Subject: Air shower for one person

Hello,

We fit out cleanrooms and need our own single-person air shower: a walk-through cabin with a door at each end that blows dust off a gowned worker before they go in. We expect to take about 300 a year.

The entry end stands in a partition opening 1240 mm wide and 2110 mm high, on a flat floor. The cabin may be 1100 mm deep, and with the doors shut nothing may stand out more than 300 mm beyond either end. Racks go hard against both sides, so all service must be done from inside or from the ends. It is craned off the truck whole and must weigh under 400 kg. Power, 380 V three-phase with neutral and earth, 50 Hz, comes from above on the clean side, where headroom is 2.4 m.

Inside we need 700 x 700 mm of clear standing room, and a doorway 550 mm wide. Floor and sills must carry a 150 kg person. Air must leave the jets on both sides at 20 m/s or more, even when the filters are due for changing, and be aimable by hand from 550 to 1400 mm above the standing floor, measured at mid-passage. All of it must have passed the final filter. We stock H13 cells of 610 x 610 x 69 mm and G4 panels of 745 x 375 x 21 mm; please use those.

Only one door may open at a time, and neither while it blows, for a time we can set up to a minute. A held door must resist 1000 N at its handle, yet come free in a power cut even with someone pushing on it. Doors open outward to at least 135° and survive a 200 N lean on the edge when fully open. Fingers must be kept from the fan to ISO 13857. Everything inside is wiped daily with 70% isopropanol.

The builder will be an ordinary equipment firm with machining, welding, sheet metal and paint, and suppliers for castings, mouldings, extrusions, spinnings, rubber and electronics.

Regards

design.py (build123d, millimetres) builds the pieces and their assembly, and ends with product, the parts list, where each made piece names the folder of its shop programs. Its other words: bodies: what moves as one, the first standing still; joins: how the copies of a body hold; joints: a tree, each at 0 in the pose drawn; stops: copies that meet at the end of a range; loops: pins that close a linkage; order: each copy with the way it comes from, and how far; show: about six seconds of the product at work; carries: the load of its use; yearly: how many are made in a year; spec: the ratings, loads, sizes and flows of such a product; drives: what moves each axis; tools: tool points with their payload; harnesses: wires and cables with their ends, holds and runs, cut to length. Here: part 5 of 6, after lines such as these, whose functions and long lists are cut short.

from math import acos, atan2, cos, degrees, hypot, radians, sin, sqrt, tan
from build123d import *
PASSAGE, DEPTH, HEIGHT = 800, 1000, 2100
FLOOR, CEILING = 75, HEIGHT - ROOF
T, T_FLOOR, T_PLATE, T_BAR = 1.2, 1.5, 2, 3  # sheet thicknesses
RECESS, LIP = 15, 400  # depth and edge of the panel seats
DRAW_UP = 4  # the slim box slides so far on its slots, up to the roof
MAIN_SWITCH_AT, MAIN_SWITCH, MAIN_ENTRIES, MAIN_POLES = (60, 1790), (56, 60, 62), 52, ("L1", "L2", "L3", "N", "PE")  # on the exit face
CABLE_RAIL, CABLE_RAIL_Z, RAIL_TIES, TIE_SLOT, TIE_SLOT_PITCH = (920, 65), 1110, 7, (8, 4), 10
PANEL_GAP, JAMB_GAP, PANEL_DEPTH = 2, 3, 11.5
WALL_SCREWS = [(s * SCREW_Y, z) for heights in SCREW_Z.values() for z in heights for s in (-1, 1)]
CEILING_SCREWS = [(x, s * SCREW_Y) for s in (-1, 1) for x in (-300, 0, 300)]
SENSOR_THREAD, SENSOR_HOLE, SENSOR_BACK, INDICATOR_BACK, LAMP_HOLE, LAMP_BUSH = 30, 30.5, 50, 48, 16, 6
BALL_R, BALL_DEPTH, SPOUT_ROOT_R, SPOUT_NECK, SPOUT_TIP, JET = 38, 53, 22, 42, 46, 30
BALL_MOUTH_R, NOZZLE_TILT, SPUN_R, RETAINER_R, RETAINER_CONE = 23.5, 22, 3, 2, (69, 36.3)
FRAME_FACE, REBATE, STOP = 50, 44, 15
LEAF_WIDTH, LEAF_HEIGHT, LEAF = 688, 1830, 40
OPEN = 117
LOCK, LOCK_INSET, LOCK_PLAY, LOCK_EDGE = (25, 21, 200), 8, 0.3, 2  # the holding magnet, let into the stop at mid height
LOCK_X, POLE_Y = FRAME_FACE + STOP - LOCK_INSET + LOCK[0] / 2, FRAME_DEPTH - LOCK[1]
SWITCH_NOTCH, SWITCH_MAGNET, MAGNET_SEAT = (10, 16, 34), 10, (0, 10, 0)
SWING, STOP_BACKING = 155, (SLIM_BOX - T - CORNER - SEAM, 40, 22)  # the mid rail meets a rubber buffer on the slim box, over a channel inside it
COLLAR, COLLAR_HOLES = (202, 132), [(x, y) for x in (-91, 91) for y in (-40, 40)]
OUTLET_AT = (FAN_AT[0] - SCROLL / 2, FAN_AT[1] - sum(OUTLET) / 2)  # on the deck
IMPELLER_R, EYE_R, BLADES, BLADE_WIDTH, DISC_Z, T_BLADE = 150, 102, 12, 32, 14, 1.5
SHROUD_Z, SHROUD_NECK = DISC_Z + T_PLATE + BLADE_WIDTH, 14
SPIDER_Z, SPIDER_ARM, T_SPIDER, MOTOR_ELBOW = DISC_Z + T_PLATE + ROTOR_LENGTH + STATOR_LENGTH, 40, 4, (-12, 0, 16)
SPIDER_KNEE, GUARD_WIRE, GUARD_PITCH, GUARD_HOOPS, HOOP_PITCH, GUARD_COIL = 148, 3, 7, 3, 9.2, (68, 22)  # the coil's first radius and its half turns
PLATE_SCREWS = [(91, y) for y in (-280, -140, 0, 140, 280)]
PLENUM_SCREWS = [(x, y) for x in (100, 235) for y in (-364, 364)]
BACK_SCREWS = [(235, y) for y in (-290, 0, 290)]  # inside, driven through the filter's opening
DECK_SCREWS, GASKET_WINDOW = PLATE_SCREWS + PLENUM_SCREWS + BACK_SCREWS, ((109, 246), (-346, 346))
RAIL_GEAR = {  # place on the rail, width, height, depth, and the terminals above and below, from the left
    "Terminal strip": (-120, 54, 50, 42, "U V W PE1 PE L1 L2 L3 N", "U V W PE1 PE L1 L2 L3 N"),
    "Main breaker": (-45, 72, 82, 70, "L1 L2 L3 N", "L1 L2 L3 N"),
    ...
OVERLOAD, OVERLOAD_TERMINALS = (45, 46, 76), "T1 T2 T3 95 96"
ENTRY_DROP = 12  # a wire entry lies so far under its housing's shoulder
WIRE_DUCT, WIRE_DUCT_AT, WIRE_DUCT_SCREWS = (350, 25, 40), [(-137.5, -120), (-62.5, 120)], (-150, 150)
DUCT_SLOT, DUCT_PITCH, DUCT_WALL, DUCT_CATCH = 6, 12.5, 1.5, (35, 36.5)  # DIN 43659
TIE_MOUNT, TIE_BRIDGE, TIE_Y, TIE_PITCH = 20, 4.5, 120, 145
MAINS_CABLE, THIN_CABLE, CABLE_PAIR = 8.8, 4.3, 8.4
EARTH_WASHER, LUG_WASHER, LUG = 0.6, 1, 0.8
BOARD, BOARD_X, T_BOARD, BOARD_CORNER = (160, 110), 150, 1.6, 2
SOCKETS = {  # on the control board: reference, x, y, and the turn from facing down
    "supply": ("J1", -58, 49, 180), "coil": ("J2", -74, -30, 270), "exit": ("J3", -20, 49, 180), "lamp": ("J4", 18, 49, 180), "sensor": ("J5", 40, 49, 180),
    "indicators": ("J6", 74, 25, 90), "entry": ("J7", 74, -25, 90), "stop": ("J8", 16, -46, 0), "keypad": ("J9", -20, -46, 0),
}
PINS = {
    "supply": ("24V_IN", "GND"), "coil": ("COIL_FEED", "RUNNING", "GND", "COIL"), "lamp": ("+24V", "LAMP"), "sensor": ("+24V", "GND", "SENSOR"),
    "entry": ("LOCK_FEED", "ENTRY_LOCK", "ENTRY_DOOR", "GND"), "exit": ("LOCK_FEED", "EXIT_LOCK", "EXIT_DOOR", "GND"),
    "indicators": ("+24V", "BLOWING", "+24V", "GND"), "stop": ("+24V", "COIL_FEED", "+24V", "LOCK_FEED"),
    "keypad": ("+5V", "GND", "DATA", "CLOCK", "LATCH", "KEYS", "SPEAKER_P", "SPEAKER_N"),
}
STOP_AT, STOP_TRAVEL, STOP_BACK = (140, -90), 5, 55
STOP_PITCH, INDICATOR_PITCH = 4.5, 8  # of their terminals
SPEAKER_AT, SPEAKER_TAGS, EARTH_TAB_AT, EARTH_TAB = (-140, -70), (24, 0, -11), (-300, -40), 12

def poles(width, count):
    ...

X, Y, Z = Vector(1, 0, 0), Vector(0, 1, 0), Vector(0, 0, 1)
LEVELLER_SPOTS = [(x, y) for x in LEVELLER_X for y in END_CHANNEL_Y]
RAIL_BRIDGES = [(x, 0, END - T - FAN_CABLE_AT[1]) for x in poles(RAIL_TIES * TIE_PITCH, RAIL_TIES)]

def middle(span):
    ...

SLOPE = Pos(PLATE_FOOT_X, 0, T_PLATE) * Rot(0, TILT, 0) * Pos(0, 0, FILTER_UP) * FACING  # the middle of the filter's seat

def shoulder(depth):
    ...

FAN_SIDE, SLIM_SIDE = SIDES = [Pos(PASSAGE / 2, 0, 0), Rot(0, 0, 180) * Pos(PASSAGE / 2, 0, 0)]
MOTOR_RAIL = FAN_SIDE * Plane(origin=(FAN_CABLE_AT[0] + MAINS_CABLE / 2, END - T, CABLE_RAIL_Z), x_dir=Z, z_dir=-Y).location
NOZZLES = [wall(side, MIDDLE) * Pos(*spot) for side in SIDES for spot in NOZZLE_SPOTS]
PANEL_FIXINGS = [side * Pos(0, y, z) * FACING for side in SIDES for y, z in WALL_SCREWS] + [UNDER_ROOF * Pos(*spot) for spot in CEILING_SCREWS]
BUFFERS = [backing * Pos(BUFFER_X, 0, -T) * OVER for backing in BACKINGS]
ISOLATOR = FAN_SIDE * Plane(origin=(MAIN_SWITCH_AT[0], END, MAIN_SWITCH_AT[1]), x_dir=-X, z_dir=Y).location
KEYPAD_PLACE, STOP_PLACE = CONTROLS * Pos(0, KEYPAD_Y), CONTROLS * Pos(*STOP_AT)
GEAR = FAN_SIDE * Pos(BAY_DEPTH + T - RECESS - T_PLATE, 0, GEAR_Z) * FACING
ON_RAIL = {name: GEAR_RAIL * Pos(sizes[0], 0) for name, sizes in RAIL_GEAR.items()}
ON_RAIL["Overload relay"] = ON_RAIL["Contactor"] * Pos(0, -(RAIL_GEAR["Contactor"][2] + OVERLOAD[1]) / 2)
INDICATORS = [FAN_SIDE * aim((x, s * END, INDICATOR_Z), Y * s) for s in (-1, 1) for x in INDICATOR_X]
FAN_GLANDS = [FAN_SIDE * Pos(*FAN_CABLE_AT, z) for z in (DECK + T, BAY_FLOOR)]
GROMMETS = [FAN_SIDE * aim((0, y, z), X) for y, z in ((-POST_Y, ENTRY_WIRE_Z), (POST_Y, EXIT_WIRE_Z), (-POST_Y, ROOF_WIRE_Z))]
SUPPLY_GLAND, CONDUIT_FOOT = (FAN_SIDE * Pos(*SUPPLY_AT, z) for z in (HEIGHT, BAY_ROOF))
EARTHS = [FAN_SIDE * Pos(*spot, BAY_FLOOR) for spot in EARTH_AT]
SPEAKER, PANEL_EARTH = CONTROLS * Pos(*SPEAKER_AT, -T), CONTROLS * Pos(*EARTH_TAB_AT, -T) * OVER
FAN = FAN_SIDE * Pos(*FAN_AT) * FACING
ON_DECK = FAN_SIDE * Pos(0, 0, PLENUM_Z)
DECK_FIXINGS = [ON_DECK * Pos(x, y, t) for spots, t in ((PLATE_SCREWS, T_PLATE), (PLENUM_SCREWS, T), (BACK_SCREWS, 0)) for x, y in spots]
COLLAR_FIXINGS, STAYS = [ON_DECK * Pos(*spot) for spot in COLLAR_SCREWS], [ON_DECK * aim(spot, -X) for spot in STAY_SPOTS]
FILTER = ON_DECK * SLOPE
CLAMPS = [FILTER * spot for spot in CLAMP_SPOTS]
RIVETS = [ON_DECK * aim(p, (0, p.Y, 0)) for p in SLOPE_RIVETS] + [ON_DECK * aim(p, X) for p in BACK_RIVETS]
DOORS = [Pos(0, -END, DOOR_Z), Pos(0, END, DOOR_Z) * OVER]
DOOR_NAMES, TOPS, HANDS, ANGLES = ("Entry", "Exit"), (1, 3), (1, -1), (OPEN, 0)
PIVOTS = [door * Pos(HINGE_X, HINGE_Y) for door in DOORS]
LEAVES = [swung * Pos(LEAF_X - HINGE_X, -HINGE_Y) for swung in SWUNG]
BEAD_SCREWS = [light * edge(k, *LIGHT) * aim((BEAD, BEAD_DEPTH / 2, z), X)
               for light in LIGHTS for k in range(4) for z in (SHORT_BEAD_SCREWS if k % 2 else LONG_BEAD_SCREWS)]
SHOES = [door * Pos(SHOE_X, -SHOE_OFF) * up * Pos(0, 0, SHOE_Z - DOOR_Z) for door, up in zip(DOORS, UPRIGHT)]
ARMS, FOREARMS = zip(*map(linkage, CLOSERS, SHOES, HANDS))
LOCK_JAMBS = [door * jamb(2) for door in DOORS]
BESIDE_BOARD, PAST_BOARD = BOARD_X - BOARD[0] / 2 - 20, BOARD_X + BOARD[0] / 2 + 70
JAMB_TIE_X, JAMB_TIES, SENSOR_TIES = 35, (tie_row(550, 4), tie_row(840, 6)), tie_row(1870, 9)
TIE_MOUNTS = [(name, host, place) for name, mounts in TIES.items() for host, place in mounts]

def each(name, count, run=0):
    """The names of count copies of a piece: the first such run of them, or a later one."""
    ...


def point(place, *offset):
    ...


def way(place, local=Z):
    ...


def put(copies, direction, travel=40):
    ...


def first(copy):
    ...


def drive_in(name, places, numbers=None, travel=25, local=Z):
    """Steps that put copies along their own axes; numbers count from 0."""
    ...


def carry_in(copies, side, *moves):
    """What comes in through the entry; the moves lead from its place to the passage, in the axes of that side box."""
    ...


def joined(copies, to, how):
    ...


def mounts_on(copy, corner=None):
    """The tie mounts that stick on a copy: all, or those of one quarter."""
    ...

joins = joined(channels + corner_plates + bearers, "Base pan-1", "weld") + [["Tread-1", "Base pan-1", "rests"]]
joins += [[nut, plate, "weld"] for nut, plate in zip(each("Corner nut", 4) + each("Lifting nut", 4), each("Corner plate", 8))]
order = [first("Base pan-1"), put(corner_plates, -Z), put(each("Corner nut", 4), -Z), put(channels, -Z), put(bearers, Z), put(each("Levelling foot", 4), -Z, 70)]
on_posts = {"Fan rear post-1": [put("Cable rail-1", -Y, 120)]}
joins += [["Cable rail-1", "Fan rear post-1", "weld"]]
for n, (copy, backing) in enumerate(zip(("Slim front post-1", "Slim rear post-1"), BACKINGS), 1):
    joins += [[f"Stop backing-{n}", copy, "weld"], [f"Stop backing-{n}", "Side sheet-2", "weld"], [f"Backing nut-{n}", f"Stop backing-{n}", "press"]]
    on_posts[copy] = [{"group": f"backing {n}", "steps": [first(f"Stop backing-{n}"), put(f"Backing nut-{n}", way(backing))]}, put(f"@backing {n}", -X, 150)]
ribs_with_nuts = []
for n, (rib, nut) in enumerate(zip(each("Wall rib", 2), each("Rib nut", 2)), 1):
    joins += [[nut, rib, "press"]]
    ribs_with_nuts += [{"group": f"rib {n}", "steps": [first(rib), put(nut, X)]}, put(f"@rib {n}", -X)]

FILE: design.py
for k, (side, name, rail) in enumerate(zip(SIDES, ("Fan", "Slim"), ("Control bay-1", "Seam rail-1"))):
    floor, deck, lid, *posts = (f"{name} {part}-1" for part in ("foot", "deck", "cap", "front post", "rear post"))
    casing, inward, outward = f"Side sheet-{k + 1}", way(side, -X), way(side, X)
    joins += joined([floor, deck, lid] + posts + each("Wall rib", 2, k), casing, "weld") + joined(each("Cap nut", 4, k), lid, "press")
    walls = [first(casing), *(ribs_with_nuts if side is FAN_SIDE else [put(each("Wall rib", 2, k), inward)])]
    for n, copy in enumerate(posts[::HANDS[k]]):
        standoffs = each("Panel standoff", len(WALL_SCREWS), k)[n::2]
        joins += joined([floor, deck, rail, lid], copy, "weld") + joined(standoffs, copy, "press") + [[each("Upright seal", 2, k)[n], copy, "glue"]]
        approach = way(side, (-Y, Y)[n]) if side is FAN_SIDE else inward  # a stop backing's flanges pass behind the lap
        walls += [{"group": copy[:-2].lower(), "steps": [first(copy), put(standoffs, outward, 20), *on_posts.get(copy, ())]}, put("@" + copy[:-2].lower(), approach)]
    joins += [[seal, seat, "glue"] for seal, seat in zip(each("Cross seal", 4, k), (floor, deck, rail, lid))]
    lifting_plates = each("Corner plate", 2, 2 + k)
    joins += joined(lifting_plates, lid, "weld") + [[rim, seat, "glue"] for rim, seat in zip(each(f"{name} rim sealant", 2), (deck, lid))]
    fitted = {floor: [], deck: [], lid: [put(each("Cap nut", 4, k), outward, 20), put(lifting_plates, -Z), put(each("Lifting nut", 2, k), -Z)], rail: []}
    from_above = [rail] if side is FAN_SIDE else [rail, lid]  # the fan cap hooks round the control bay, and goes in with it
    if side is FAN_SIDE:
        for n, stool in enumerate(each("Fan stool", 2)):
            joins += [[stool, floor, "weld"]] + joined(each("Stool nut", 2, n), stool, "press")
            fitted[floor] += [{"group": f"stool {n + 1}", "steps": [first(stool), put(each("Stool nut", 2, n), -Z, 60)]}, put(f"@stool {n + 1}", Z, 80)]
        joins += joined(each("Deck nut", len(DECK_FIXINGS)), deck, "press") + joined(each("Gear standoff", 4) + each("Earth stud", 2), rail, "press") + [["Supply conduit-1", rail, "weld"]]
        fitted[deck] += [put(each("Deck nut", len(DECK_FIXINGS)), -Z)]
        fitted[rail] += [put(each("Gear standoff", 4), outward), put(each("Earth stud", 2), -Z), put("Supply conduit-1", Z),
                         {"put": ["@fan cap"], "path": [[0, 0, 30], [-40, 0, 0], [0, 0, 100]]}]
    ready = {copy: "@" + copy[:-2].lower() if steps else copy for copy, steps in fitted.items()}
    order += [
        {"group": f"{name.lower()} box", "steps": [
            *walls, *({"group": ready[copy][1:], "steps": [first(copy), *steps]} for copy, steps in fitted.items() if steps),
            put(ready[deck], -Z, 620), put(ready[floor], -Z, 100), *(put(ready[copy], Z, 540) for copy in from_above),
            {"put": each(f"{name} rim sealant", 2), "in_place": "poured"}, put(each("Upright seal", 2, k), inward), put(each("Cross seal", 4, k)[1:], inward)]}]
order += [put("@fan box", Z, 80), put(each("Base screw", 6), Z), {"put": ["Tread-1"], "path": [[-RECESS, 0, 0], [0, 0, HEIGHT]]}]

# ---- Door frames: mitres, straps and hinge plates are TIG welded in a jig. Each sill is bedded on its bearer in polyurethane adhesive.
FRAME_FASTENERS = ("Frame washer", "Frame screw")
for k, (door, name) in enumerate(zip(DOORS, DOOR_NAMES)):
    heel, toe, top, sill, plate = f"Hinge jamb-{k + 1}", f"Lock jamb-{k + 1}", f"{name} head-1", f"Sill-{k + 1}", f"Lock plate-{k + 1}"
    straps, nuts, out = each("Frame strap", 10, k), each("Strap nut", 10, k), way(door, -Y)
    jamb_seals, toe_nuts = [f"{part} seal-{k + 1}" for part in ("Hinge", "Right lock", "Left lock")], each("Magnet nut", 2, k) + each("Switch nut", 2, k)
    joins += joined([top, sill] + straps[:4] + each("Hinge plate", 3, k), heel, "weld") + joined([top, sill, plate] + straps[4:8], toe, "weld")
    joins += joined(straps[8:], top, "weld") + joined(each("Shoe nut", 2, k), top, "crimp") + [[sill, f"Sill bearer-{k + 1}", "glue"]]
    joins += joined(each("Jamb nut", 9, k), heel, "crimp") + joined(toe_nuts, toe, "crimp") + [[nut, seat, "crimp"] for nut, seat in zip(nuts, straps)]
    joins += [[seal, seat, "glue"] for seal, seat in zip(jamb_seals + each("Head seal", 2, k), (heel, toe, toe) + (top, sill)[::HANDS[k]])]
    order += [
        {"group": f"{name.lower()} frame", "steps": [
            first(heel), put(each("Hinge plate", 3, k), -X, 60), put(straps[:4], -X), put(sill, -Z, 80), put(top, Z, 80), put(toe, X, 80),
            put(plate, X, 60), put(straps[4:8], X), put(straps[8:], Z), put(each("Shoe nut", 2, k), out),
            put(nuts[:4], -X), put(nuts[4:8], X), put(nuts[8:], Z), put(each("Jamb nut", 9, k), X), put(toe_nuts, -X),
            {"put": mounts_on(toe) + mounts_on(plate), "path": [way(door, Y * -5), [0, 0, -50], [60, 0, 0]]},
            put([f"Door switch-{k + 1}", f"Lock magnet-{k + 1}"], -X), put(each("Switch screw", 2, k), -X), put(each("Lock screw", 2, k), -X),
            put(jamb_seals, out, 60), put(each("Head seal", 2, k), out, 60)]},
        put(f"@{name.lower()} frame", Z, 80), put(each("Frame shim", 10, k)[4:], out, 80),
        *(carry_in(each(part, 10, k)[4:8], FAN_SIDE, X * 40, Y * 120 * HANDS[k], X * -300) for part in FRAME_FASTENERS)]

# ---- The roof is laid on the frames and drawn sideways to the fan box. The slim box is then drawn up to it, and is screwed down last,
# so that both port gaskets are only pressed, and no module has to enter a fixed gap.
ceiling_standoffs = each("Panel standoff", len(PANEL_FIXINGS))[-len(CEILING_SCREWS):]
joins += joined(each("Roof end", 2) + ["Roof duct-1"], "Roof shell-1", "weld") + joined(ceiling_standoffs, "Roof shell-1", "press")
joins += joined(each("Ceiling seal", 2), "Roof shell-1", "glue")
end_seals = [[gasket, seal] for gasket, seal in zip(each("Port gasket", 2), each("Roof seal", 2))]
for k, copy in enumerate(each("Roof end", 2)):
    joins += joined(each("Roof spacer", 4, k), copy, "weld") + joined(end_seals[k], copy, "glue")
roof_bolting = [[carry_in(each(part, 4, k), side, X * -120, Z * -400) for part in ("Roof washer", "Roof bolt")] for k, side in enumerate(SIDES)]
order += [
    {"group": "roof", "steps": [first("Roof shell-1"), put(ceiling_standoffs, Z, 20), put("Roof duct-1", -Z, 150), put("Roof end-1", X), put("Roof end-2", -X),
                                put(each("Roof spacer", 4), X), put(each("Roof spacer", 4, 1), -X), put(each("Ceiling seal", 2), -Z), put(end_seals[0], X), put(end_seals[1], -X),
                                put(mounts_on("Roof duct-1"), -Z), carry_in(mounts_on("Roof shell-1"), FAN_SIDE, Z * 30, Y * 110, Z * -300)]},
    {"put": ["@roof"], "path": [[-DRAW_UP, 0, 0], [0, 0, 200]]}, *roof_bolting[0],
    {"put": ["@slim box"], "path": [[-DRAW_UP, 0, 0], [0, 0, 80], [-200, 0, 0]]}, *roof_bolting[1]]
for k, (door, hand) in enumerate(zip(DOORS, HANDS)):
    order += [put(each("Frame shim", 10, k)[:4], way(door, -Y), 80),
              *(carry_in(each(part, 10, k)[:4], SLIM_SIDE, X * 40, Y * -120 * hand, X * -300) for part in FRAME_FASTENERS),
              *(carry_in(each(part, 10, k)[8:], FAN_SIDE, Z * 40, Y * 110 * hand, Z * -300) for part in FRAME_FASTENERS)]
order += [
    put(each("Base screw", 6, 1), Z),
    *(carry_in(f"{part}-{n}", FAN_SIDE, Z * 120, Y * -y / 4, X * -x) for part in ("Foot washer", "Foot nut") for n, (x, y) in enumerate(LEVELLER_SPOTS, 1)),
    put(each("Blanking washer", 4), Z), put(each("Blanking screw", 4), Z), *(put([f"Buffer post-{n}", f"Buffer tip-{n}"], way(buffer)) for n, buffer in enumerate(BUFFERS, 1)),
    carry_in(mounts_on("Slim front post-1"), SLIM_SIDE, X * 40, Y * -120, Z * -30, X * -300),
    put(each("Grommet", 3), X, 20), put("Supply gland-1", Z), carry_in("Conduit bush-1", FAN_SIDE, Z * -200, Y * -120, X * -400),
    *(carry_in(each(part, 2), FAN_SIDE, Z * 30 * s, Y * -90, Z * 50 * s, X * -400) for part, s in (("Motor gland", 1), ("Motor gland nut", -1))),
    carry_in("Sensor gland-1", SLIM_SIDE, Z * 80, Y * -90, X * -300), carry_in("Sensor gland nut-1", SLIM_SIDE, Z * -80, Y * -90, X * -300),
    carry_in("Sensor gland-2", SLIM_SIDE, X * 40, Y * -120, Z * -150, X * -300),
    carry_in("Sensor gland nut-2", SLIM_SIDE, X * -120, Z * 20, Y * -110, Z * -300)]

# ---- The joints between the modules are filled with silicone, struck off flush.
for copies, host in ((each("Face sealant", 2) + each("Passage sealant", 2), "Roof shell-1"), (each("Roof sealant", 2), "Roof shell-1"),
                     (["Base sealant-1"], "Base pan-1"), (["Tread sealant-1"], "Tread-1")):
    joins += joined(copies, host, "glue")
    order += [{"put": copies, "in_place": "poured"}]
order += [carry_in(each("Cross seal", 4, k)[0], side, X * -100, Z * 60, X * -200) for k, side in enumerate(SIDES)]

# ---- Fan, plenum and HEPA filter. Scroll and impeller are TIG welded, and the guard is tacked at each crossing.
# The welded impeller is bored true to its shroud's neck, and then balanced to ISO 21940 G6.3, which leaves 15 g mm.
blades = each("Impeller blade", BLADES)
joins += [[part, plate, "weld"] for part in ("Scroll wrap-1", "Outlet flange-1", "Fan cradle-1") for plate in ("Scroll back-1", "Scroll front-1")]
joins += joined(each("Scroll nut", 4), "Scroll front-1", "press") + [["Outlet seal-1", "Outlet collar-1", "glue"]]
joins += joined(blades, "Impeller disc-1", "weld") + joined(blades, "Impeller shroud-1", "weld")
joins += joined(["Guard coil-1"] + each("Guard hoop", GUARD_HOOPS), "Motor spider-1", "weld")
joins += joined(each("Clamp stud", len(CLAMPS)), "Filter plate-1", "press") + [["Filter ledge-1", "Filter plate-1", "weld"]]
joins += joined(["Plenum sealant-1", "Deck sealant-1"], "Plenum-1", "glue") + [["Plenum gasket-1", "Plenum floor-1", "glue"]]
# The plenum's ribs and its four feet are spot welded at a pitch of 40, and the spacers tacked; the welds get zinc primer.
floor_spacers, outside = each("Plenum spacer", len(DECK_SCREWS)), len(PLATE_SCREWS + PLENUM_SCREWS)
joins += joined(["Plenum-1", "Filter plate-1"] + floor_spacers, "Plenum floor-1", "weld") + joined(each("Collar nut", 4), "Plenum floor-1", "press")
joins += joined(each("Plenum rib", 2) + each("Ear spacer", 2), "Plenum-1", "weld")
deck_fasteners = [each(part, len(DECK_SCREWS)) for part in ("Plenum washer", "Plenum screw")]
ear_fasteners = [each("Plenum washer", len(DECK_FIXINGS + STAYS))[-len(STAYS):], each("Ear screw", len(STAYS))]
order += [
    {"group": "fan", "steps": [
        first("Scroll front-1"), put(each("Scroll nut", 4), X), put("Scroll wrap-1", X), put("Scroll back-1", X), put("Outlet flange-1", Z), put("Fan cradle-1", -Z),
        {"group": "guard", "steps": [first("Motor spider-1"), put("Guard coil-1", X, 60), put(each("Guard hoop", GUARD_HOOPS), X, 60)]},
        {"group": "motor and impeller", "steps": [
            first("Impeller disc-1"), put(blades, -X), put("Impeller shroud-1", -X), put(["Motor rotor-1", "Motor stator-1"], -X, 100),
            put(each("Fan washer", 4), X), put(each("Impeller screw", 4), X), put("Inlet ring-1", -X, 100), put("@guard", -X, 60),
            put(each("Fan washer", 4, 1), -X), put(each("Motor screw", 4), -X)]},
        put("@motor and impeller", -X, 140), put(each("Fan washer", 4, 2), -X, 60), put(each("Spider screw", 4), -X, 60)]},
    put(each("Fan mount", 4), Z), carry_in("@fan", FAN_SIDE, Z * 2, X * -500),
    *(carry_in(copies, FAN_SIDE, Z * 40, X * -500) for copies in (each("Fan washer", 4, 3), each("Mount screw", 4))),
    {"group": "plenum", "steps": [
        first("Filter plate-1"), put("Filter ledge-1", way(FILTER)), put(each("Clamp stud", len(CLAMPS)), way(FILTER, -Z)),
        {"group": "plenum shell", "steps": [first("Plenum-1"), put(each("Plenum rib", 2), -X), put(each("Ear spacer", 2), X)]},
        put("@plenum shell", X, 200), *drive_in("Plenum rivet", RIVETS),
        {"group": "plenum floor", "steps": [first("Plenum floor-1"), put(each("Collar nut", 4), -Z), put(floor_spacers, -Z)]}, put("@plenum floor", -Z),
        *({"put": [copy], "in_place": "poured"} for copy in ("Plenum sealant-1", "Deck sealant-1")), put("Plenum gasket-1", -Z)]},
    carry_in("@plenum", FAN_SIDE, Z * 15, X * -25, Z * 54, X * -475),
    *(carry_in(copies, FAN_SIDE, X * -600) for copies in ear_fasteners),
    *(carry_in(copies[:outside], FAN_SIDE, Z * 80, X * -500) for copies in deck_fasteners),
    *(carry_in(copy, FAN_SIDE, Z * 400, Y * -y / 4 - X * 20, X * -500) for copies in deck_fasteners for copy, (_, y) in zip(copies[outside:], BACK_SCREWS)),
    {"group": "collar", "steps": [first("Outlet collar-1"), put("Outlet seal-1", -Z)]},
    carry_in("@collar", FAN_SIDE, X * 15, way(SLOPE, Y * 350), X * -500)
    | {"turn": {"at": point(ON_DECK, OUTLET_AT[0] - COLLAR[1] / 2, 0, 0), "axis": [0, -1, 0], "angle": 75}},
    carry_in(each("Collar screw", 4), FAN_SIDE, Z * 120, X * 15, Z * 160, X * -500),
    carry_in(["HEPA frame-1", "HEPA medium-1", "HEPA gasket-1"], FAN_SIDE, way(SLOPE, Z * 60), X * -450),
    *(carry_in(each(part, len(CLAMPS)), FAN_SIDE, way(SLOPE, Z * 80), X * -450) for part in ("Filter clamp", "Clamp nut"))]

# ---- Electrics
joins += joined(each("Board standoff", 6) + each("Rail nut", 6), "Gear plate-1", "press") + joined([f"{name}-1" for name in RAIL_GEAR] + each("End clamp", 2), "DIN rail-1", "snap")
joins += [[f"Duct cover-{n}", f"Wire duct-{n}", "snap"] for n in (1, 2)] + [["Earth tab-1", "Control panel-1", "weld"], ["Conduit bush-1", "Supply conduit-1", "press"]]
joins += [[f"Tie mount-{n}", host, "glue"] for n, (_, host, _) in enumerate(TIE_MOUNTS, 1)]
joins += joined(each("Keypad standoff", 4), "Control panel-1", "press") + joined(["Keypad overlay-1", "Speaker-1"], "Control panel-1", "glue")
order += [
    *(carry_in(mounts_on("Control bay-1", [s, up]), FAN_SIDE, (X + Z * up) * -30, Y * -90 * s, Z * -70 * up, X * -400, Z * -200) for s in (-1, 1) for up in (-1, 1)),
    carry_in(mounts_on("Slim deck-1"), SLIM_SIDE, Z * -80, X * -300),
    *(put([f"Green indicator-{k + 1}", f"Orange indicator-{k + 1}"], Y * -hand, 60) for k, hand in enumerate(HANDS)),
    *(carry_in(each("Pilot nut", 2, k), FAN_SIDE, Y * 130 * hand, X * -400, Z * -200) for k, hand in enumerate(HANDS)),
    carry_in("Main switch-1", FAN_SIDE, Y * -130, X * -400), put(["Switch bezel-1", "Switch handle-1"], Y), put(each("Bezel screw", 4), Y),
    {"group": "gear plate", "steps": [
        first("Gear plate-1"), put(each("Board standoff", 6) + each("Rail nut", 6), X), put(["DIN rail-1"] + each("Wire duct", 2), -X), put(each("Rail screw", 6), -X, 60),
        put(mounts_on("Gear plate-1"), -X), put([f"{name}-1" for name in ON_RAIL], -X), put(each("End clamp", 2), -X, 60),
        put("Control board-1", -X, 90), put(each("Board screw", 6), -X, 90)]},
    carry_in("@gear plate", FAN_SIDE, Z * 7, X * -450, Z * -200), put(each("Gear screw", 4), -X),
    *(carry_in(each(part, 2), FAN_SIDE, Z * 25, Y * -30, X * -300) for part in ("Earth washer", "Lug washer", "Earth nut")),
    carry_in(each("Duct cover", 2), FAN_SIDE, X * -400, Z * -200)]

# ---- Inner panels
panel_screws = each("Panel screw", len(PANEL_FIXINGS))
joins += joined(each("Prefilter stud", 4), "Grille panel-1", "press") + joined(each("Prefilter stop", 2), "Grille panel-1", "weld")
joins += joined(each("Panel rib", 2, 4), "Blank panel-1", "weld") + joined(each("Panel rib", 2, 5), "Ceiling panel-1", "weld") + [["Sensor window-1", "Sensor-1", "glue"]]
joins += joined(each("Lamp nut", 2), "Ceiling panel-1", "press") + [["Lamp diffuser-1", "Lamp body-1", "snap"]]
order += [
    {"group": "ceiling", "steps": [
        first("Ceiling panel-1"), put(each("Lamp nut", 2), Z), put(each("Panel rib", 2, 5), Z), put("Lamp body-1", -Z), put(each("Lamp screw", 2), -Z), put("Lamp diffuser-1", -Z)]},
    {"put": ["@ceiling"], "turn": {"at": [PANEL_GAP - PASSAGE / 2, 0, CEILING], "axis": [0, 1, 0], "angle": 80}, "path": [[250, 0, -250], [0, -DEPTH, 0]]},
    carry_in(panel_screws[-len(CEILING_SCREWS):], FAN_SIDE, Z * -200),
    {"group": "control panel", "steps": [
        first("Control panel-1"), put("Earth tab-1", X), put(each("Keypad standoff", 4), -X), put("Keypad overlay-1", -X), put(mounts_on("Control panel-1"), X),
        put(each("Keypad spacer", 4), X), put(["Keypad board-1", "Speaker-1"], X), put(each("Keypad screw", 4), X), put(["Stop body-1", "Stop button-1"], -X, 70), put("Pilot nut-5", X, 70)]},
    {"group": "grille", "steps": [
        first("Grille panel-1"), put(each("Prefilter stop", 2), X), put(each("Prefilter stud", 4), -X), put(["Prefilter frame-1", "Prefilter medium-1"], X),
        put(each("Prefilter rail", 2), X), put(each("Knurled nut", 4), X)]},
    {"group": "sensor panel", "steps": [first("Sensor panel-1"), put(["Sensor-1", "Sensor window-1"], X, 60), put("Sensor nut-1", -X, 60)]},
    {"group": "blank panel", "steps": [first("Blank panel-1"), put(each("Panel rib", 2, 4), -X)]},
    carry_in("@control panel", FAN_SIDE, X * -80, Z * -200, X * -200), carry_in("@blank panel", SLIM_SIDE, X * -80, Z * -200, X * -200),
    carry_in("@grille", FAN_SIDE, X * -300, Z * 100), carry_in("@sensor panel", SLIM_SIDE, X * -300, Z * 100)]

for k, side in enumerate(SIDES):
    inward, outward, plate = way(side, -X), way(side, X), f"Nozzle panel-{k + 1}"
    joins += joined(each("Panel rib", 4, k), plate, "weld")
    steps = [first(plate), put(each("Panel rib", 4, k), outward)]
    for n in range(6 * k, 6 * k + 6):
        joins += joined(each("Nozzle stud", 3, n), f"Nozzle seat-{n + 1}", "weld")  # capacitor-discharge studs
        steps += [{"group": f"seat {n + 1}", "steps": [first(f"Nozzle seat-{n + 1}"), put(each("Nozzle stud", 3, n), outward)]}, put(f"@seat {n + 1}", inward)]
    steps += [put(each(part, 6, k), outward, 100) for part in ("Nozzle ball", "Nozzle liner", "Nozzle retainer")]
    steps += [put(each(part, 18, k), outward, 100) for part in ("Nozzle washer", "Nozzle nut")]
    order += [{"group": f"nozzle panel {k + 1}", "steps": steps}, carry_in(f"@nozzle panel {k + 1}", side, X * -300),
              carry_in(each("Panel screw", len(WALL_SCREWS), k)[:4], side, X * -200), carry_in(each("Panel screw", len(WALL_SCREWS), k)[4:], side, X * -200, Z * -200)]

# ---- Head pads and sill wedges follow the panels, which they would hinder.
for k, name in enumerate(DOOR_NAMES):
    pad, wedge = f"Head pad-{k + 1}", f"Sill wedge-{k + 1}"
    joins += [[pad, f"{name} head-1", "snap"], [wedge, f"Sill-{k + 1}", "glue"], [wedge, "Tread-1", "glue"]]
    order += [carry_in(pad, FAN_SIDE, Y * 60 * HANDS[k], Z * -200), carry_in(wedge, FAN_SIDE, Z * 200)]

# ---- Leaves: tubes and fixed stops are TIG welded and polished, and the channels bedded in silicone.
bodies, joints, loops, stops, drives = {"cabinet": []}, [], [], [], []
for k, (door, leaf, name) in enumerate(zip(DOORS, LEAVES, DOOR_NAMES)):
    n, hand, word = k + 1, HANDS[k], name.lower()
    heel_stile, toe_stile, top, mid, bottom = f"Hinge stile-{n}", f"Lock stile-{n}", f"{name} top rail-1", f"Mid rail-{n}", f"Bottom rail-{n}"
    out, inside, heel, toe = way(leaf, -Y), way(leaf, Y), way(leaf, -X), way(leaf, X)
    joins += joined([top, mid, bottom], heel_stile, "weld") + joined([top, mid, bottom], toe_stile, "weld")
    joins += [[stop, seat, "weld"] for stop, seat in zip(each("Long stop", 4, k), (heel_stile, toe_stile) * 2)]
    joins += [[stop, seat, "weld"] for stop, seat in zip(each("Short stop", 4, k), (top, mid)[::hand] + (mid, bottom)[::hand])]
    joins += joined(each("Stile nut", 9, k), heel_stile, "crimp") + joined(each("Closer nut", 4, k), top, "crimp") + [[f"Switch magnet-{n}", toe_stile, "glue"]]
    joins += joined(each("Stile nut", 9, k), f"Stile bar-{n}", "crimp") + joined(each("Armature nut", 2, k), toe_stile, "crimp")
    joins += joined(each("Armature nut", 2, k), f"Armature bar-{n}", "crimp") + [[f"Rail backing-{n}", mid, "weld"]]
    joins += joined(each("Handle plug", 2, k), f"Inner handle-{n}", "weld")
    joins += [[pin, flap, "press"] for pin, flap in zip(each("Hinge pin", 3, k), each("Frame flap", 3, k))]
    steps = [first(heel_stile), put(f"Stile bar-{n}", Z, LEAF_HEIGHT), put(each("Stile nut", 9, k), heel),
             {"group": f"mid rail {n}", "steps": [first(mid), put(f"Rail backing-{n}", heel, 180)]}, put(f"@mid rail {n}", toe, 80), put([top, bottom], toe, 80),
             {"group": f"lock stile {n}", "steps": [first(toe_stile), put(f"Armature bar-{n}", Z, LEAF_HEIGHT), put(each("Armature nut", 2, k), inside)]},
             put(f"@lock stile {n}", toe, 80), put(each("Long stop", 4, k), inside), put(each("Short stop", 4, k), inside), put(each("Closer nut", 4, k), out)]
    moving = [mid, f"Rail backing-{n}", toe_stile, f"Armature bar-{n}"] + each("Armature nut", 2, k)
    for light, sheet in enumerate((f"Pane-{n}", f"Infill-{n}"), 2 * k):
        long, short = each("Long channel", 2, light), each("Short channel", 2, light)
        joins += joined(long + short, sheet, "glue")
        moving += [sheet] + long + short
        steps += [{"group": f"light {light + 1}", "steps": [first(sheet), put(long[0], heel), put(long[1], toe), put(short[0], Z * hand), put(short[1], Z * -hand)]},
                  put(f"@light {light + 1}", out)]
    steps += [put(each("Long bead", 4, k), out), put(each("Short bead", 4, k), out), *drive_in("Bead screw", BEAD_SCREWS, range(20 * k, 20 * k + 20)),
              put(f"Switch magnet-{n}", toe), put([f"Armature-{n}", f"Armature pad-{n}"] + each("Armature washer", 2, k), inside), put(each("Armature screw", 2, k), inside),
              {"group": f"handle {n}", "steps": [first(f"Inner handle-{n}"), put(each("Handle plug", 2, k), out)]}, put(f"@handle {n}", inside),
              put(each("Handle post", 2, k), out, 60), put(each("Handle screw", 2, k), out, 90), put(f"Outer handle-{n}", out), put(each("Set screw", 2, k), -Z),
              put(each("Door flap", 3, k), heel), put(each("Stile screw", 9, k), heel)]
    moving += [copy for step in steps for copy in step.get("put", ()) if copy[0] != "@"]
    upright = [0, 0, -hand]
    hung_open = {} if ANGLES[k] else {"turn": {"at": point(PIVOTS[k]), "axis": upright, "angle": OPEN}}
    order += [
        {"group": f"{word} leaf", "steps": steps}, put(each("Frame flap", 3, k), X), put(each("Jamb screw", 9, k), X),
        put(f"@{word} leaf", way(door, -Y), 150) | hung_open, put(each("Hinge pin", 3, k), Z, 110),
        put([f"Closer {part}-{n}" for part in ("body", "arm", "forearm", "shoe")], Z, 300), put(each("Closer screw", 4, k), out), put(each("Shoe screw", 2, k), way(door, -Y), 20)]

    bodies |= {f"{word} leaf": moving + [f"Inner handle-{n}", f"Closer body-{n}"] + each("Handle plug", 2, k) + each("Closer screw", 4, k),
               f"{word} arm": [f"Closer arm-{n}"], f"{word} forearm": [f"Closer forearm-{n}"]}
    joints += [
        {"name": f"{word} door", "type": "hinge", "on": "cabinet", "moves": f"{word} leaf", "at": point(PIVOTS[k]), "axis": upright,
         "range": [-ANGLES[k], SWING - ANGLES[k]],
         "holds_by": [f"Closer arm-{n}", f"Closer forearm-{n}"]},  # the elbow holds it only when wide open; elsewhere the closer's spring shuts it
        {"name": f"{word} pinion", "type": "hinge", "on": f"{word} leaf", "moves": f"{word} arm", "at": point(ARMS[k]), "axis": upright},
        {"name": f"{word} elbow", "type": "hinge", "on": f"{word} arm", "moves": f"{word} forearm", "at": point(FOREARMS[k]), "axis": upright}]
    loops += [{"between": [f"{word} forearm", "cabinet"], "at": point(SHOES[k]), "axis": upright}]
    stops += [{"joint": f"{word} door", "at": -ANGLES[k], "between": [f"Armature-{n}", f"Lock magnet-{n}"]},
              {"joint": f"{word} door", "at": SWING - ANGLES[k], "between": [mid, f"Buffer tip-{n}"]}]

bodies |= {"impeller": ["Motor rotor-1", "Impeller disc-1", "Impeller shroud-1"] + blades + each("Fan washer", 4) + each("Impeller screw", 4),
           "stop button": ["Stop button-1"], "switch handle": ["Switch handle-1"]}
joints += [
    {"name": "fan", "type": "hinge", "on": "cabinet", "moves": "impeller", "at": point(FAN, 0, 0, SHROUD_Z), "axis": way(FAN)},
    {"name": "emergency stop", "type": "slide", "on": "cabinet", "moves": "stop button", "at": point(STOP_PLACE), "axis": way(STOP_PLACE, -Z),
     "range": [0, STOP_TRAVEL], "holds_by": ["Stop body-1", "Stop button-1"]},
    {"name": "main switch", "type": "hinge", "on": "cabinet", "moves": "switch handle", "at": point(ISOLATOR), "axis": way(ISOLATOR),
     "range": [0, 90], "holds_by": ["Switch bezel-1", "Switch handle-1"]}]
stops += [{"joint": "main switch", "at": angle, "between": ["Switch handle-1", "Switch bezel-1"]} for angle in (0, 90)]
drives += [{"joint": "fan", "by": ["Motor stator-1", "Motor rotor-1"], "rated": 2.6, "peak": 5.5, "speed": 16500, "brake": False}]  # 750 W at 2750 rpm
for n, nozzle in enumerate(NOZZLES, 1):
    bodies[f"ball {n}"] = [f"Nozzle ball-{n}"]
    joints += [{"name": f"nozzle {n}", "type": "ball", "on": "cabinet", "moves": f"ball {n}", "at": point(nozzle, 0, 0, -BALL_DEPTH), "axis": way(nozzle),
                "range": [-NOZZLE_TILT, NOZZLE_TILT], "holds_by": [f"Nozzle liner-{n}", f"Nozzle ball-{n}"]}]

# ======== Wiring. All of it
# Supply: 380 V, three phases, neutral and earth, 2.2 A, by 5 x 1.5 cable through the supply gland to the main switch, and on to the terminal strip.
# The main switch is the lockable disconnector and the emergency off outside the cabin: it stops the fan and frees both doors.
# Fan motor, 1.8 A: main breaker, contactor, overload relay, terminal strip, then 4 x 1.5 cable through both motor glands to the plug on its lead.
# Earth: terminal strip to the first stud and, by the rail, to the motor; second stud to the control panel; toothed washers bond roof and slim box.
# 24 V, 1.2 A: one phase through the control breaker and the power supply to the control board, fused there at 2 A.
# Board outputs: contactor coil 3 W, through the overload relay's break contact; lock magnets 4 W each, down the lock jambs;
# lamp 15 W, by 2 x 0.34 cable through the roof; four indicators of 0.5 W; speaker, by the panel loom.
# Board inputs: door switches, down the lock jambs; sensor, by 3 x 0.25 cable through the roof and both sensor glands; keypad, by the panel loom;
# the contactor's contact 13-14, without which the timer doesn't run, the exit stays locked and the speaker gives the alarm.
# The stop button's two contacts, in the panel loom, break the feeds of the contactor coil and of both locks.

ABOVE, BELOW = 1, -1
SLACK = 0.5  # in a straight stretch between two ties
BOARD_ENTRY = 14  # the board's screw terminals above the gear plate
PHASE, NEUTRAL, CONTROL, EARTH_WIRE = "1.5 mm2 black", "1.5 mm2 blue", "0.75 mm2 red", "1.5 mm2 green-yellow"
ON_BENCH, IN_BAY = "Board screw-1", "Gear screw-1"  # the steps after which most wires are laid


def end(copy, by, place, offset, out, row=X, **more):
    return {"on": copy, "by": by, "at": point(place, *offset), "out": way(place, out), "row": way(place, row), **more}


def socket(name, **more):
    return {"board": "Control board-1", "ref": SOCKETS[name][0], **more}


def entry(name, side, terminal):
    """Where a wire goes into a unit on the rail, in the gear plate's axes."""
    width, height, depth, *rows = (*OVERLOAD, "", OVERLOAD_TERMINALS) if name == "Overload relay" else RAIL_GEAR[name][1:]
    row = rows[side == BELOW].split()
    spot = Pos(poles(width, len(row))[row.index(terminal)], side * height / 2, shoulder(depth) - ENTRY_DROP)
    return (GEAR.inverse() * ON_RAIL[name] * spot).position


def amid(name, *terminals):
    return sum((entry(name, ABOVE, terminal) for terminal in terminals), Vector()) / len(terminals)


def ferrule(name, side, terminal):
    return end(f"{name}-1", "ferrule", GEAR, entry(name, side, terminal), Y * side)


def ferrules(name, *terminals):
    pins = {terminal: point(GEAR, *entry(name, ABOVE, terminal)) for terminal in terminals}
    return end(f"{name}-1", "ferrule", GEAR, amid(name, *terminals), Y, pins=pins)


def into_duct(start, side, height, beyond=0):
    """Points from a terminal through the nearest slot to a lane of the duct on that side, at a height and beyond the duct's middle."""
    x, y = DUCT_PITCH * round(start.X / DUCT_PITCH), WIRE_DUCT_AT[side == ABOVE][1]
    return [point(GEAR, *spot) for spot in (start + Y * 14 * side, (x, y - 20 * side, height), (x, y + beyond * side, height))]


def through_duct(start, finish, *lane):
    return into_duct(start, *lane) + into_duct(finish, *lane)[::-1]


def from_board(finish, side, height, beyond=6):
    """Points from beside the control board along a duct to a terminal."""
    mouth = point(GEAR, BESIDE_BOARD, WIRE_DUCT_AT[side == ABOVE][1] + beyond * side, height)
    return [mouth] + into_duct(finish, side, height, beyond)[::-1]


def round_corner(name, side, terminal):
    """Points from a unit's last terminal to its flank."""
    return [point(GEAR, *entry(name, side, terminal) + Vector(x, 15 * side)) for x in (0, 14)]


def ties(name, d):
    """The holds of a way, numbered along it, for a bundle of that diameter."""
    mounts = [(n, place) for n, (of, _, place) in enumerate(TIE_MOUNTS, 1) if of == name]
    return {f"{name} {k}": {"tie": f"Tie mount-{n}", "at": point(place, 0, 0, TIE_BRIDGE + d / 2), "along": way(place, X)}
            for k, (n, place) in enumerate(mounts, 1)}


def stretch(name, first_tie, last_tie):
    """A straight stretch from tie to tie."""
    return [item for k in range(first_tie, last_tie + 1) for item in (TIE_PITCH + SLACK, f"{name} {k}")][1:]


def gland(copy, place):
    return {"by": copy, "at": point(place, 0, 0, 12), "along": way(place)}


def grommet(k):
    return {"by": f"Grommet-{k + 1}", "at": point(GROMMETS[k], 0, 0, T / 2), "along": way(GROMMETS[k])}


def dressed(*via):
    return {"via": list(via), "dressed": True}


def covered(cover, *via):
    return {"via": list(via), "cover": cover}


def cable(kind, start, finish, *cores, **more):
    return {"kind": f"{kind} cable", "from": start, "to": finish, "cores": [list(core) for core in cores], **more}


def straight_through(name, size, amps, colours):
    """Wires from an end to the like pins of its plug on the control board."""
    return [[net, f"{name}.{k}", f"{name} plug.{k}", f"{size} {colour}", amps] for k, (net, colour) in enumerate(zip(PINS[name], colours.split()), 1)]


def harness(name, after, ends, runs, holds=(), **conductors):
    return {"name": name, "after": after, "ends": ends, "holds": dict(holds), "runs": runs, **conductors}


def link(net, wire, amps, side, a, b, height, beyond, length):
    """One wire on the gear plate, from terminal to terminal through a duct."""
    a, b = ((name, side, terminal) for name, terminal in (a, b))
    return harness(f"Wire {net}", ON_BENCH, {"a": ferrule(*a), "b": ferrule(*b)},
                   [dressed("a", length, *through_duct(entry(*a), entry(*b), side, height, beyond), "b")], wires=[[net, "a.1", "b.1", wire, amps]])


# ---- The gear plate is wired on the bench. The contactor's L3 clamp is made for two wires.
harnesses = [link(*row) for row in (  # net, wire, amps, duct, from, to, lane, free length
    ("L1", PHASE, 1.8, BELOW, ("Terminal strip", "L1"), ("Main breaker", "L1"), 30, -2, 248),
    ("L2", PHASE, 1.8, BELOW, ("Terminal strip", "L2"), ("Main breaker", "L2"), 26, -2, 248),
    ("L3", PHASE, 2.2, BELOW, ("Terminal strip", "L3"), ("Main breaker", "L3"), 22, -2, 274),
    ("N", NEUTRAL, 0.4, BELOW, ("Terminal strip", "N"), ("Main breaker", "N"), 18, -2, 274),
    ("1L1", PHASE, 1.8, ABOVE, ("Main breaker", "L1"), ("Contactor", "L1"), 31, 6, 179),
    ("1L2", PHASE, 1.8, ABOVE, ("Main breaker", "L2"), ("Contactor", "L2"), 27, 6, 181),
    ("1N", NEUTRAL, 0.4, ABOVE, ("Main breaker", "N"), ("Control breaker", "N"), 18, 6, 209),
    ("U", PHASE, 1.8, BELOW, ("Overload relay", "T1"), ("Terminal strip", "U"), 28, 6, 324),
    ("V", PHASE, 1.8, BELOW, ("Overload relay", "T2"), ("Terminal strip", "V"), 24, 6, 325),
    ("W", PHASE, 1.8, BELOW, ("Overload relay", "T3"), ("Terminal strip", "W"), 20, 6, 327),
    ("2L", PHASE, 0.4, BELOW, ("Control breaker", "L"), ("Power supply", "L"), 24, -2, 228),
    ("2N", NEUTRAL, 0.4, BELOW, ("Control breaker", "N"), ("Power supply", "N"), 20, -2, 242))]

feed_out, feed_on, feed_in = ("Main breaker", ABOVE, "L3"), ("Contactor", ABOVE, "L3"), ("Control breaker", ABOVE, "L")
coil_plus, coil_minus = ("Contactor", "13", "14", "A1"), ("Contactor", ABOVE, "A2")
trip_in, trip_out = ("Overload relay", BELOW, "96"), ("Overload relay", BELOW, "95")
dc_out, dc_in = ("Power supply", "V-2", "V+2"), Vector(BOARD_X + SOCKETS["supply"][1], BOARD[1] / 2, BOARD_ENTRY)
coil_turn = point(GEAR, BESIDE_BOARD, SOCKETS["coil"][2], BOARD_ENTRY)
harnesses += [
    harness("Wire 1L3", ON_BENCH, {"a": ferrule(*feed_out), "b": ferrule(*feed_on), "c": ferrule(*feed_in)},
            [dressed("a", 161, *through_duct(entry(*feed_out), entry(*feed_on), ABOVE, 23, 6), "b"),
             dressed("b", 167, *through_duct(entry(*feed_on), entry(*feed_in), ABOVE, 31, 6), "c")],
            wires=[["1L3", "a.1", "b.1", PHASE, 2.2], ["1L3", "b.1", "c.1", PHASE, 0.4]]),
    harness("Trip link", ON_BENCH, {"a": ferrule(*coil_minus), "b": ferrule(*trip_in)},
            [dressed("a", 189, *round_corner(*coil_minus), *round_corner(*trip_in)[::-1], "b")],
            wires=[["TRIP", "a.1", "b.1", CONTROL, 0.13]]),
    harness("Coil", ON_BENCH, {"board": socket("coil"), "coil": ferrules(*coil_plus), "trip": ferrule(*trip_out)},
            [dressed("board", 84, coil_turn, "coil 1", 301, *from_board(amid(*coil_plus), ABOVE, 26, 0), "coil"),
             dressed("board", 330, coil_turn, *from_board(entry(*trip_out), BELOW, 28), "trip")], ties("coil", THIN_CABLE),
            wires=[["COIL_FEED", "board.1", "coil.A1", CONTROL, 0.13], ["RUNNING", "board.2", "coil.13", "0.5 mm2 violet", 0.005],
                   ["GND", "board.3", "coil.14", "0.5 mm2 white", 0.005], ["COIL", "board.4", "trip.1", CONTROL, 0.13]]),
    harness("24 V", ON_BENCH, {"supply": ferrules(*dc_out), "board": socket("supply")},
            [dressed("supply", 219, *through_duct(amid(*dc_out), dc_in, ABOVE, 18), "board")],
            wires=[["24V_IN", "supply.V+2", "board.1", CONTROL, 1.2], ["GND", "supply.V-2", "board.2", "0.75 mm2 white", 1.2]])]

# ---- Mains cables and earth. The motor's cable hangs free under the deck, so that the fan can move on its mounts; it parts there at an S-coded plug for 630 V.
ON_SPIDER = FAN * Pos(0, 0, SPIDER_Z + T_SPIDER + MAINS_CABLE / 2)
motor_plug = {"by": "M12 power 4", "at": point(ON_SPIDER, -270, 0), "row": [0, 0, 1], "fitted_in_place": True}
lugs = [end(f"Earth stud-{n}", "ring M5", stud, (0, 0, EARTH_WASHER + LUG_WASHER), -Y, Z) for n, stud in enumerate(EARTHS, 1)]
on_rail = {f"rail {n}": {"tie": "Cable rail-1", "at": point(MOTOR_RAIL, x, MAINS_CABLE / 2, z), "along": way(MOTOR_RAIL, X)} for n, (x, _, z) in enumerate(RAIL_BRIDGES, 1)}

MAINS_CORES = (("brown", 1.8), ("black", 1.8), ("grey", 2.2), ("blue", 0.4), ("green-yellow", 0))
line_side, load_side = (end("Main switch-1", "ferrule", ISOLATOR, (0, side * MAIN_SWITCH[1] / 2, -T - MAIN_ENTRIES), Y * side, pitch=MAIN_SWITCH[0] / len(MAIN_POLES))
                        for side in (ABOVE, BELOW))
harnesses += [
    harness("Supply", IN_BAY, {"mains": {"by": "open", "at": point(SUPPLY_GLAND, 0, 0, 70), "out": way(SUPPLY_GLAND, -Z)}, "switch": line_side},
            [["mains", 58, "gland", 85, "bush", 210, "switch"]], {"gland": gland("Supply gland-1", SUPPLY_GLAND), "bush": gland("Conduit bush-1", CONDUIT_FOOT)},
            cables=[cable("5x1.5", "mains", "switch", *((net, str(n), str(n), *core) for n, (net, core) in enumerate(zip(MAIN_POLES, MAINS_CORES), 1)), d=MAINS_CABLE)]),
    harness("Switched supply", IN_BAY, {"switch": load_side, "strip": ferrules("Terminal strip", "PE", "L1", "L2", "L3", "N")},
            [["switch", 470, point(ISOLATOR, 0, -90, -100), point(ISOLATOR, 5, 0, -175), point(ISOLATOR, 15, 150, -230), "supply 1", 150, "supply 2", 69, "strip"]],
            ties("supply", MAINS_CABLE),
            cables=[cable("5x1.5", "switch", "strip", *((net, str(n), net, *core) for n, (net, core) in enumerate(zip(MAIN_POLES, MAINS_CORES), 1)), d=MAINS_CABLE)]),
    harness("Motor lead", "Motor screw-1",
            {"motor": end("Motor stator-1", "lead", FAN * Pos(0, 0, SPIDER_Z), MOTOR_ELBOW, -X, Y), "plug": motor_plug | {"out": way(FAN, X), "mates": "Motor.motor"}},
            [["motor", 112, "spider", 108, "plug"]], {"spider": {"tie": "Motor spider-1", "at": point(ON_SPIDER, -120, 0), "along": way(FAN, -X)}},
            cables=[cable("4x1.5", "motor", "plug", ("U", "1", "1", "brown", 1.8), ("V", "2", "2", "black", 1.8), ("W", "3", "3", "grey", 1.8),
                          ("PE", "4", "4", "green-yellow", 0), d=MAINS_CABLE)]),
    harness("Motor", IN_BAY,
            {"motor": motor_plug | {"out": way(FAN, -X), "mates": "Motor lead.plug"}, "strip": ferrules("Terminal strip", "U", "V", "W", "PE1")},
            [["motor", 300, "deck", 102.5, *stretch("rail", 1, RAIL_TIES), 107.5, "bay",
              122, "motor 1", 80.5, "motor 2", 145, "motor 3", 97, "motor 4", 69, "strip"]],
            {"deck": gland("Motor gland-1", FAN_GLANDS[0]), "bay": gland("Motor gland-2", FAN_GLANDS[1])} | on_rail | ties("motor", MAINS_CABLE),
            cables=[cable("4x1.5", "motor", "strip", ("U", "1", "U", "brown", 1.8), ("V", "2", "V", "black", 1.8), ("W", "3", "W", "grey", 1.8),
                          ("PE", "4", "PE1", "green-yellow", 0), d=MAINS_CABLE)]),
    harness("Earth", "Lug washer-1", {"strip": ferrule("Terminal strip", BELOW, "PE"), "stud": lugs[0]},
            [dressed("strip", 255, *into_duct(entry("Terminal strip", BELOW, "PE"), BELOW, 13),
                     point(GEAR, -325, WIRE_DUCT_AT[0][1], 13), point(EARTHS[0], 0, -35, 4), "stud")],
            wires=[["PE", "strip.1", "stud.1", EARTH_WIRE]]),
    harness("Panel earth", "Lug washer-1", {"stud": lugs[1], "tab": end("Earth tab-1", "spade 6.3", PANEL_EARTH, (0, 0, EARTH_TAB - 7), Z)},
            [["stud", 405, point(EARTHS[1], -10, -160, 35), point(PANEL_EARTH, 110, 40, 70), point(PANEL_EARTH, 10, 0, 55), "tab"]],
            wires=[["PE", "stud.1", "tab.1", EARTH_WIRE]])]

# ---- Doors: both cables are tied into the lock jamb, and drawn through the grommet once the frame stands.
# They hang past magnet and switch and end in plugs, which come out through the cut-outs on the units' own leads.
PLUG_DROP, LOOP_DROP, LOCK_PLUG, SWITCH_PLUG, LOCK_LEAD, SWITCH_LEAD = 90, 135, (8, 56), (12, 20), (41, 54), (42, 36)
in_bay = {"entry": [69, "entry 1", 126, "entry 2", 148, "entry 3", 105, "grommet", 145],
          "exit": [64, "exit 1", 150, *stretch("exit", 2, 5), 135, "exit 6", 140, "grommet", 125]}
for k, (place, name) in enumerate(zip(LOCK_JAMBS, DOOR_NAMES)):
    word, down, after = name.lower(), HANDS[k], f"Lock screw-{2 * k + 1}"
    holds, (feed, lock, switch, ground) = ties(word, CABLE_PAIR), PINS[word]
    bay, lowest = list(holds)[:-len(JAMB_TIES[k])], list(holds)[-1]
    down_jamb = stretch(word, len(bay) + 1, len(holds))
    holds["grommet"] = grommet(k)
    for hold in [*bay, "grommet"]:
        holds[hold]["after"] = IN_BAY
    ends, cables = {"board": socket(word, after=IN_BAY)}, []
    for part, housed, spot, leg, length, pin, cores, root in (
            ("lock", "JST SM 2", LOCK_PLUG, LOCK_LEAD, 200, 0, ((feed, "red", 0.17), (lock, "black", 0.17)),
             end(f"Lock magnet-{k + 1}", "lead", place, (LOCK_X - LOCK[0] / 2, LOCK_LEAD[1], 0), -X, Y)),
            ("switch", "JST SM 3", SWITCH_PLUG, SWITCH_LEAD, 205, 2, ((switch, "white", 0.005), (ground, "brown", 0.005)),
             end(f"Door switch-{k + 1}", "lead", place, (FRAME_FACE - SWITCH_NOTCH[0] / 2, SWITCH_NOTCH[1] - LOCK_PLAY, 0), Y, Z))):
        plug = {"by": housed, "at": point(place, *spot, down * PLUG_DROP), "row": [0, 1, 0]}
        ends[part] = plug | {"out": [0, 0, 1], "mates": f"{name} {part} lead.plug"}
        cables += [cable("2x0.25", "board", part, *((net, str(pin + n), str(n), *core) for n, (net, *core) in enumerate(cores, 1)))]
        loop = [point(place, *leg, down * PLUG_DROP), point(place, *map(middle, zip(leg, spot)), down * LOOP_DROP)]
        harnesses += [harness(f"{name} {part} lead", after, {part: root, "plug": plug | {"out": [0, 0, -1], "mates": f"{name} door.{part}"}}, [[part, length, *loop, "plug"]],
                              wires=[[net, f"plug.{n}", f"{part}.{n}", f"AWG24 {colour}", amps] for n, (net, colour, amps) in enumerate(cores, 1)])]
    harnesses += [harness(f"{name} door", after, ends, [["board", *in_bay[word], *down_jamb, 205, "lock"], [lowest, 210, "switch"]], holds, cables=cables)]

# ---- Lamp, sensor and indicators. The sensor's angled plug has screw terminals and is wired after threading; pins to IEC 60947-5-2.
# The lamp's cable lies in a loop on the ceiling panel, so that it is plugged in while the panel hangs right down.
lamp_plug = {"by": "JST SM 2", "at": [0, 120, CEILING + 8], "row": [1, 0, 0]}
LAMP_LOOP = [[x, y, CEILING + 6] for x, y in ((95, -70), (115, 140), (58, 215))]
PILOTS = (("green", 1, "violet"), ("orange", 3, "white"))  # its first pin on the board, where twin ferrules take both ends' wires; its return's colour
pilots = {f"{colour} {k + 1}": end(f"{colour.title()} indicator-{k + 1}", "ferrule", INDICATORS[2 * k + n], (0, 0, -INDICATOR_BACK), -Z, pitch=INDICATOR_PITCH)
          for k in range(len(DOORS)) for n, (colour, *_) in enumerate(PILOTS)}
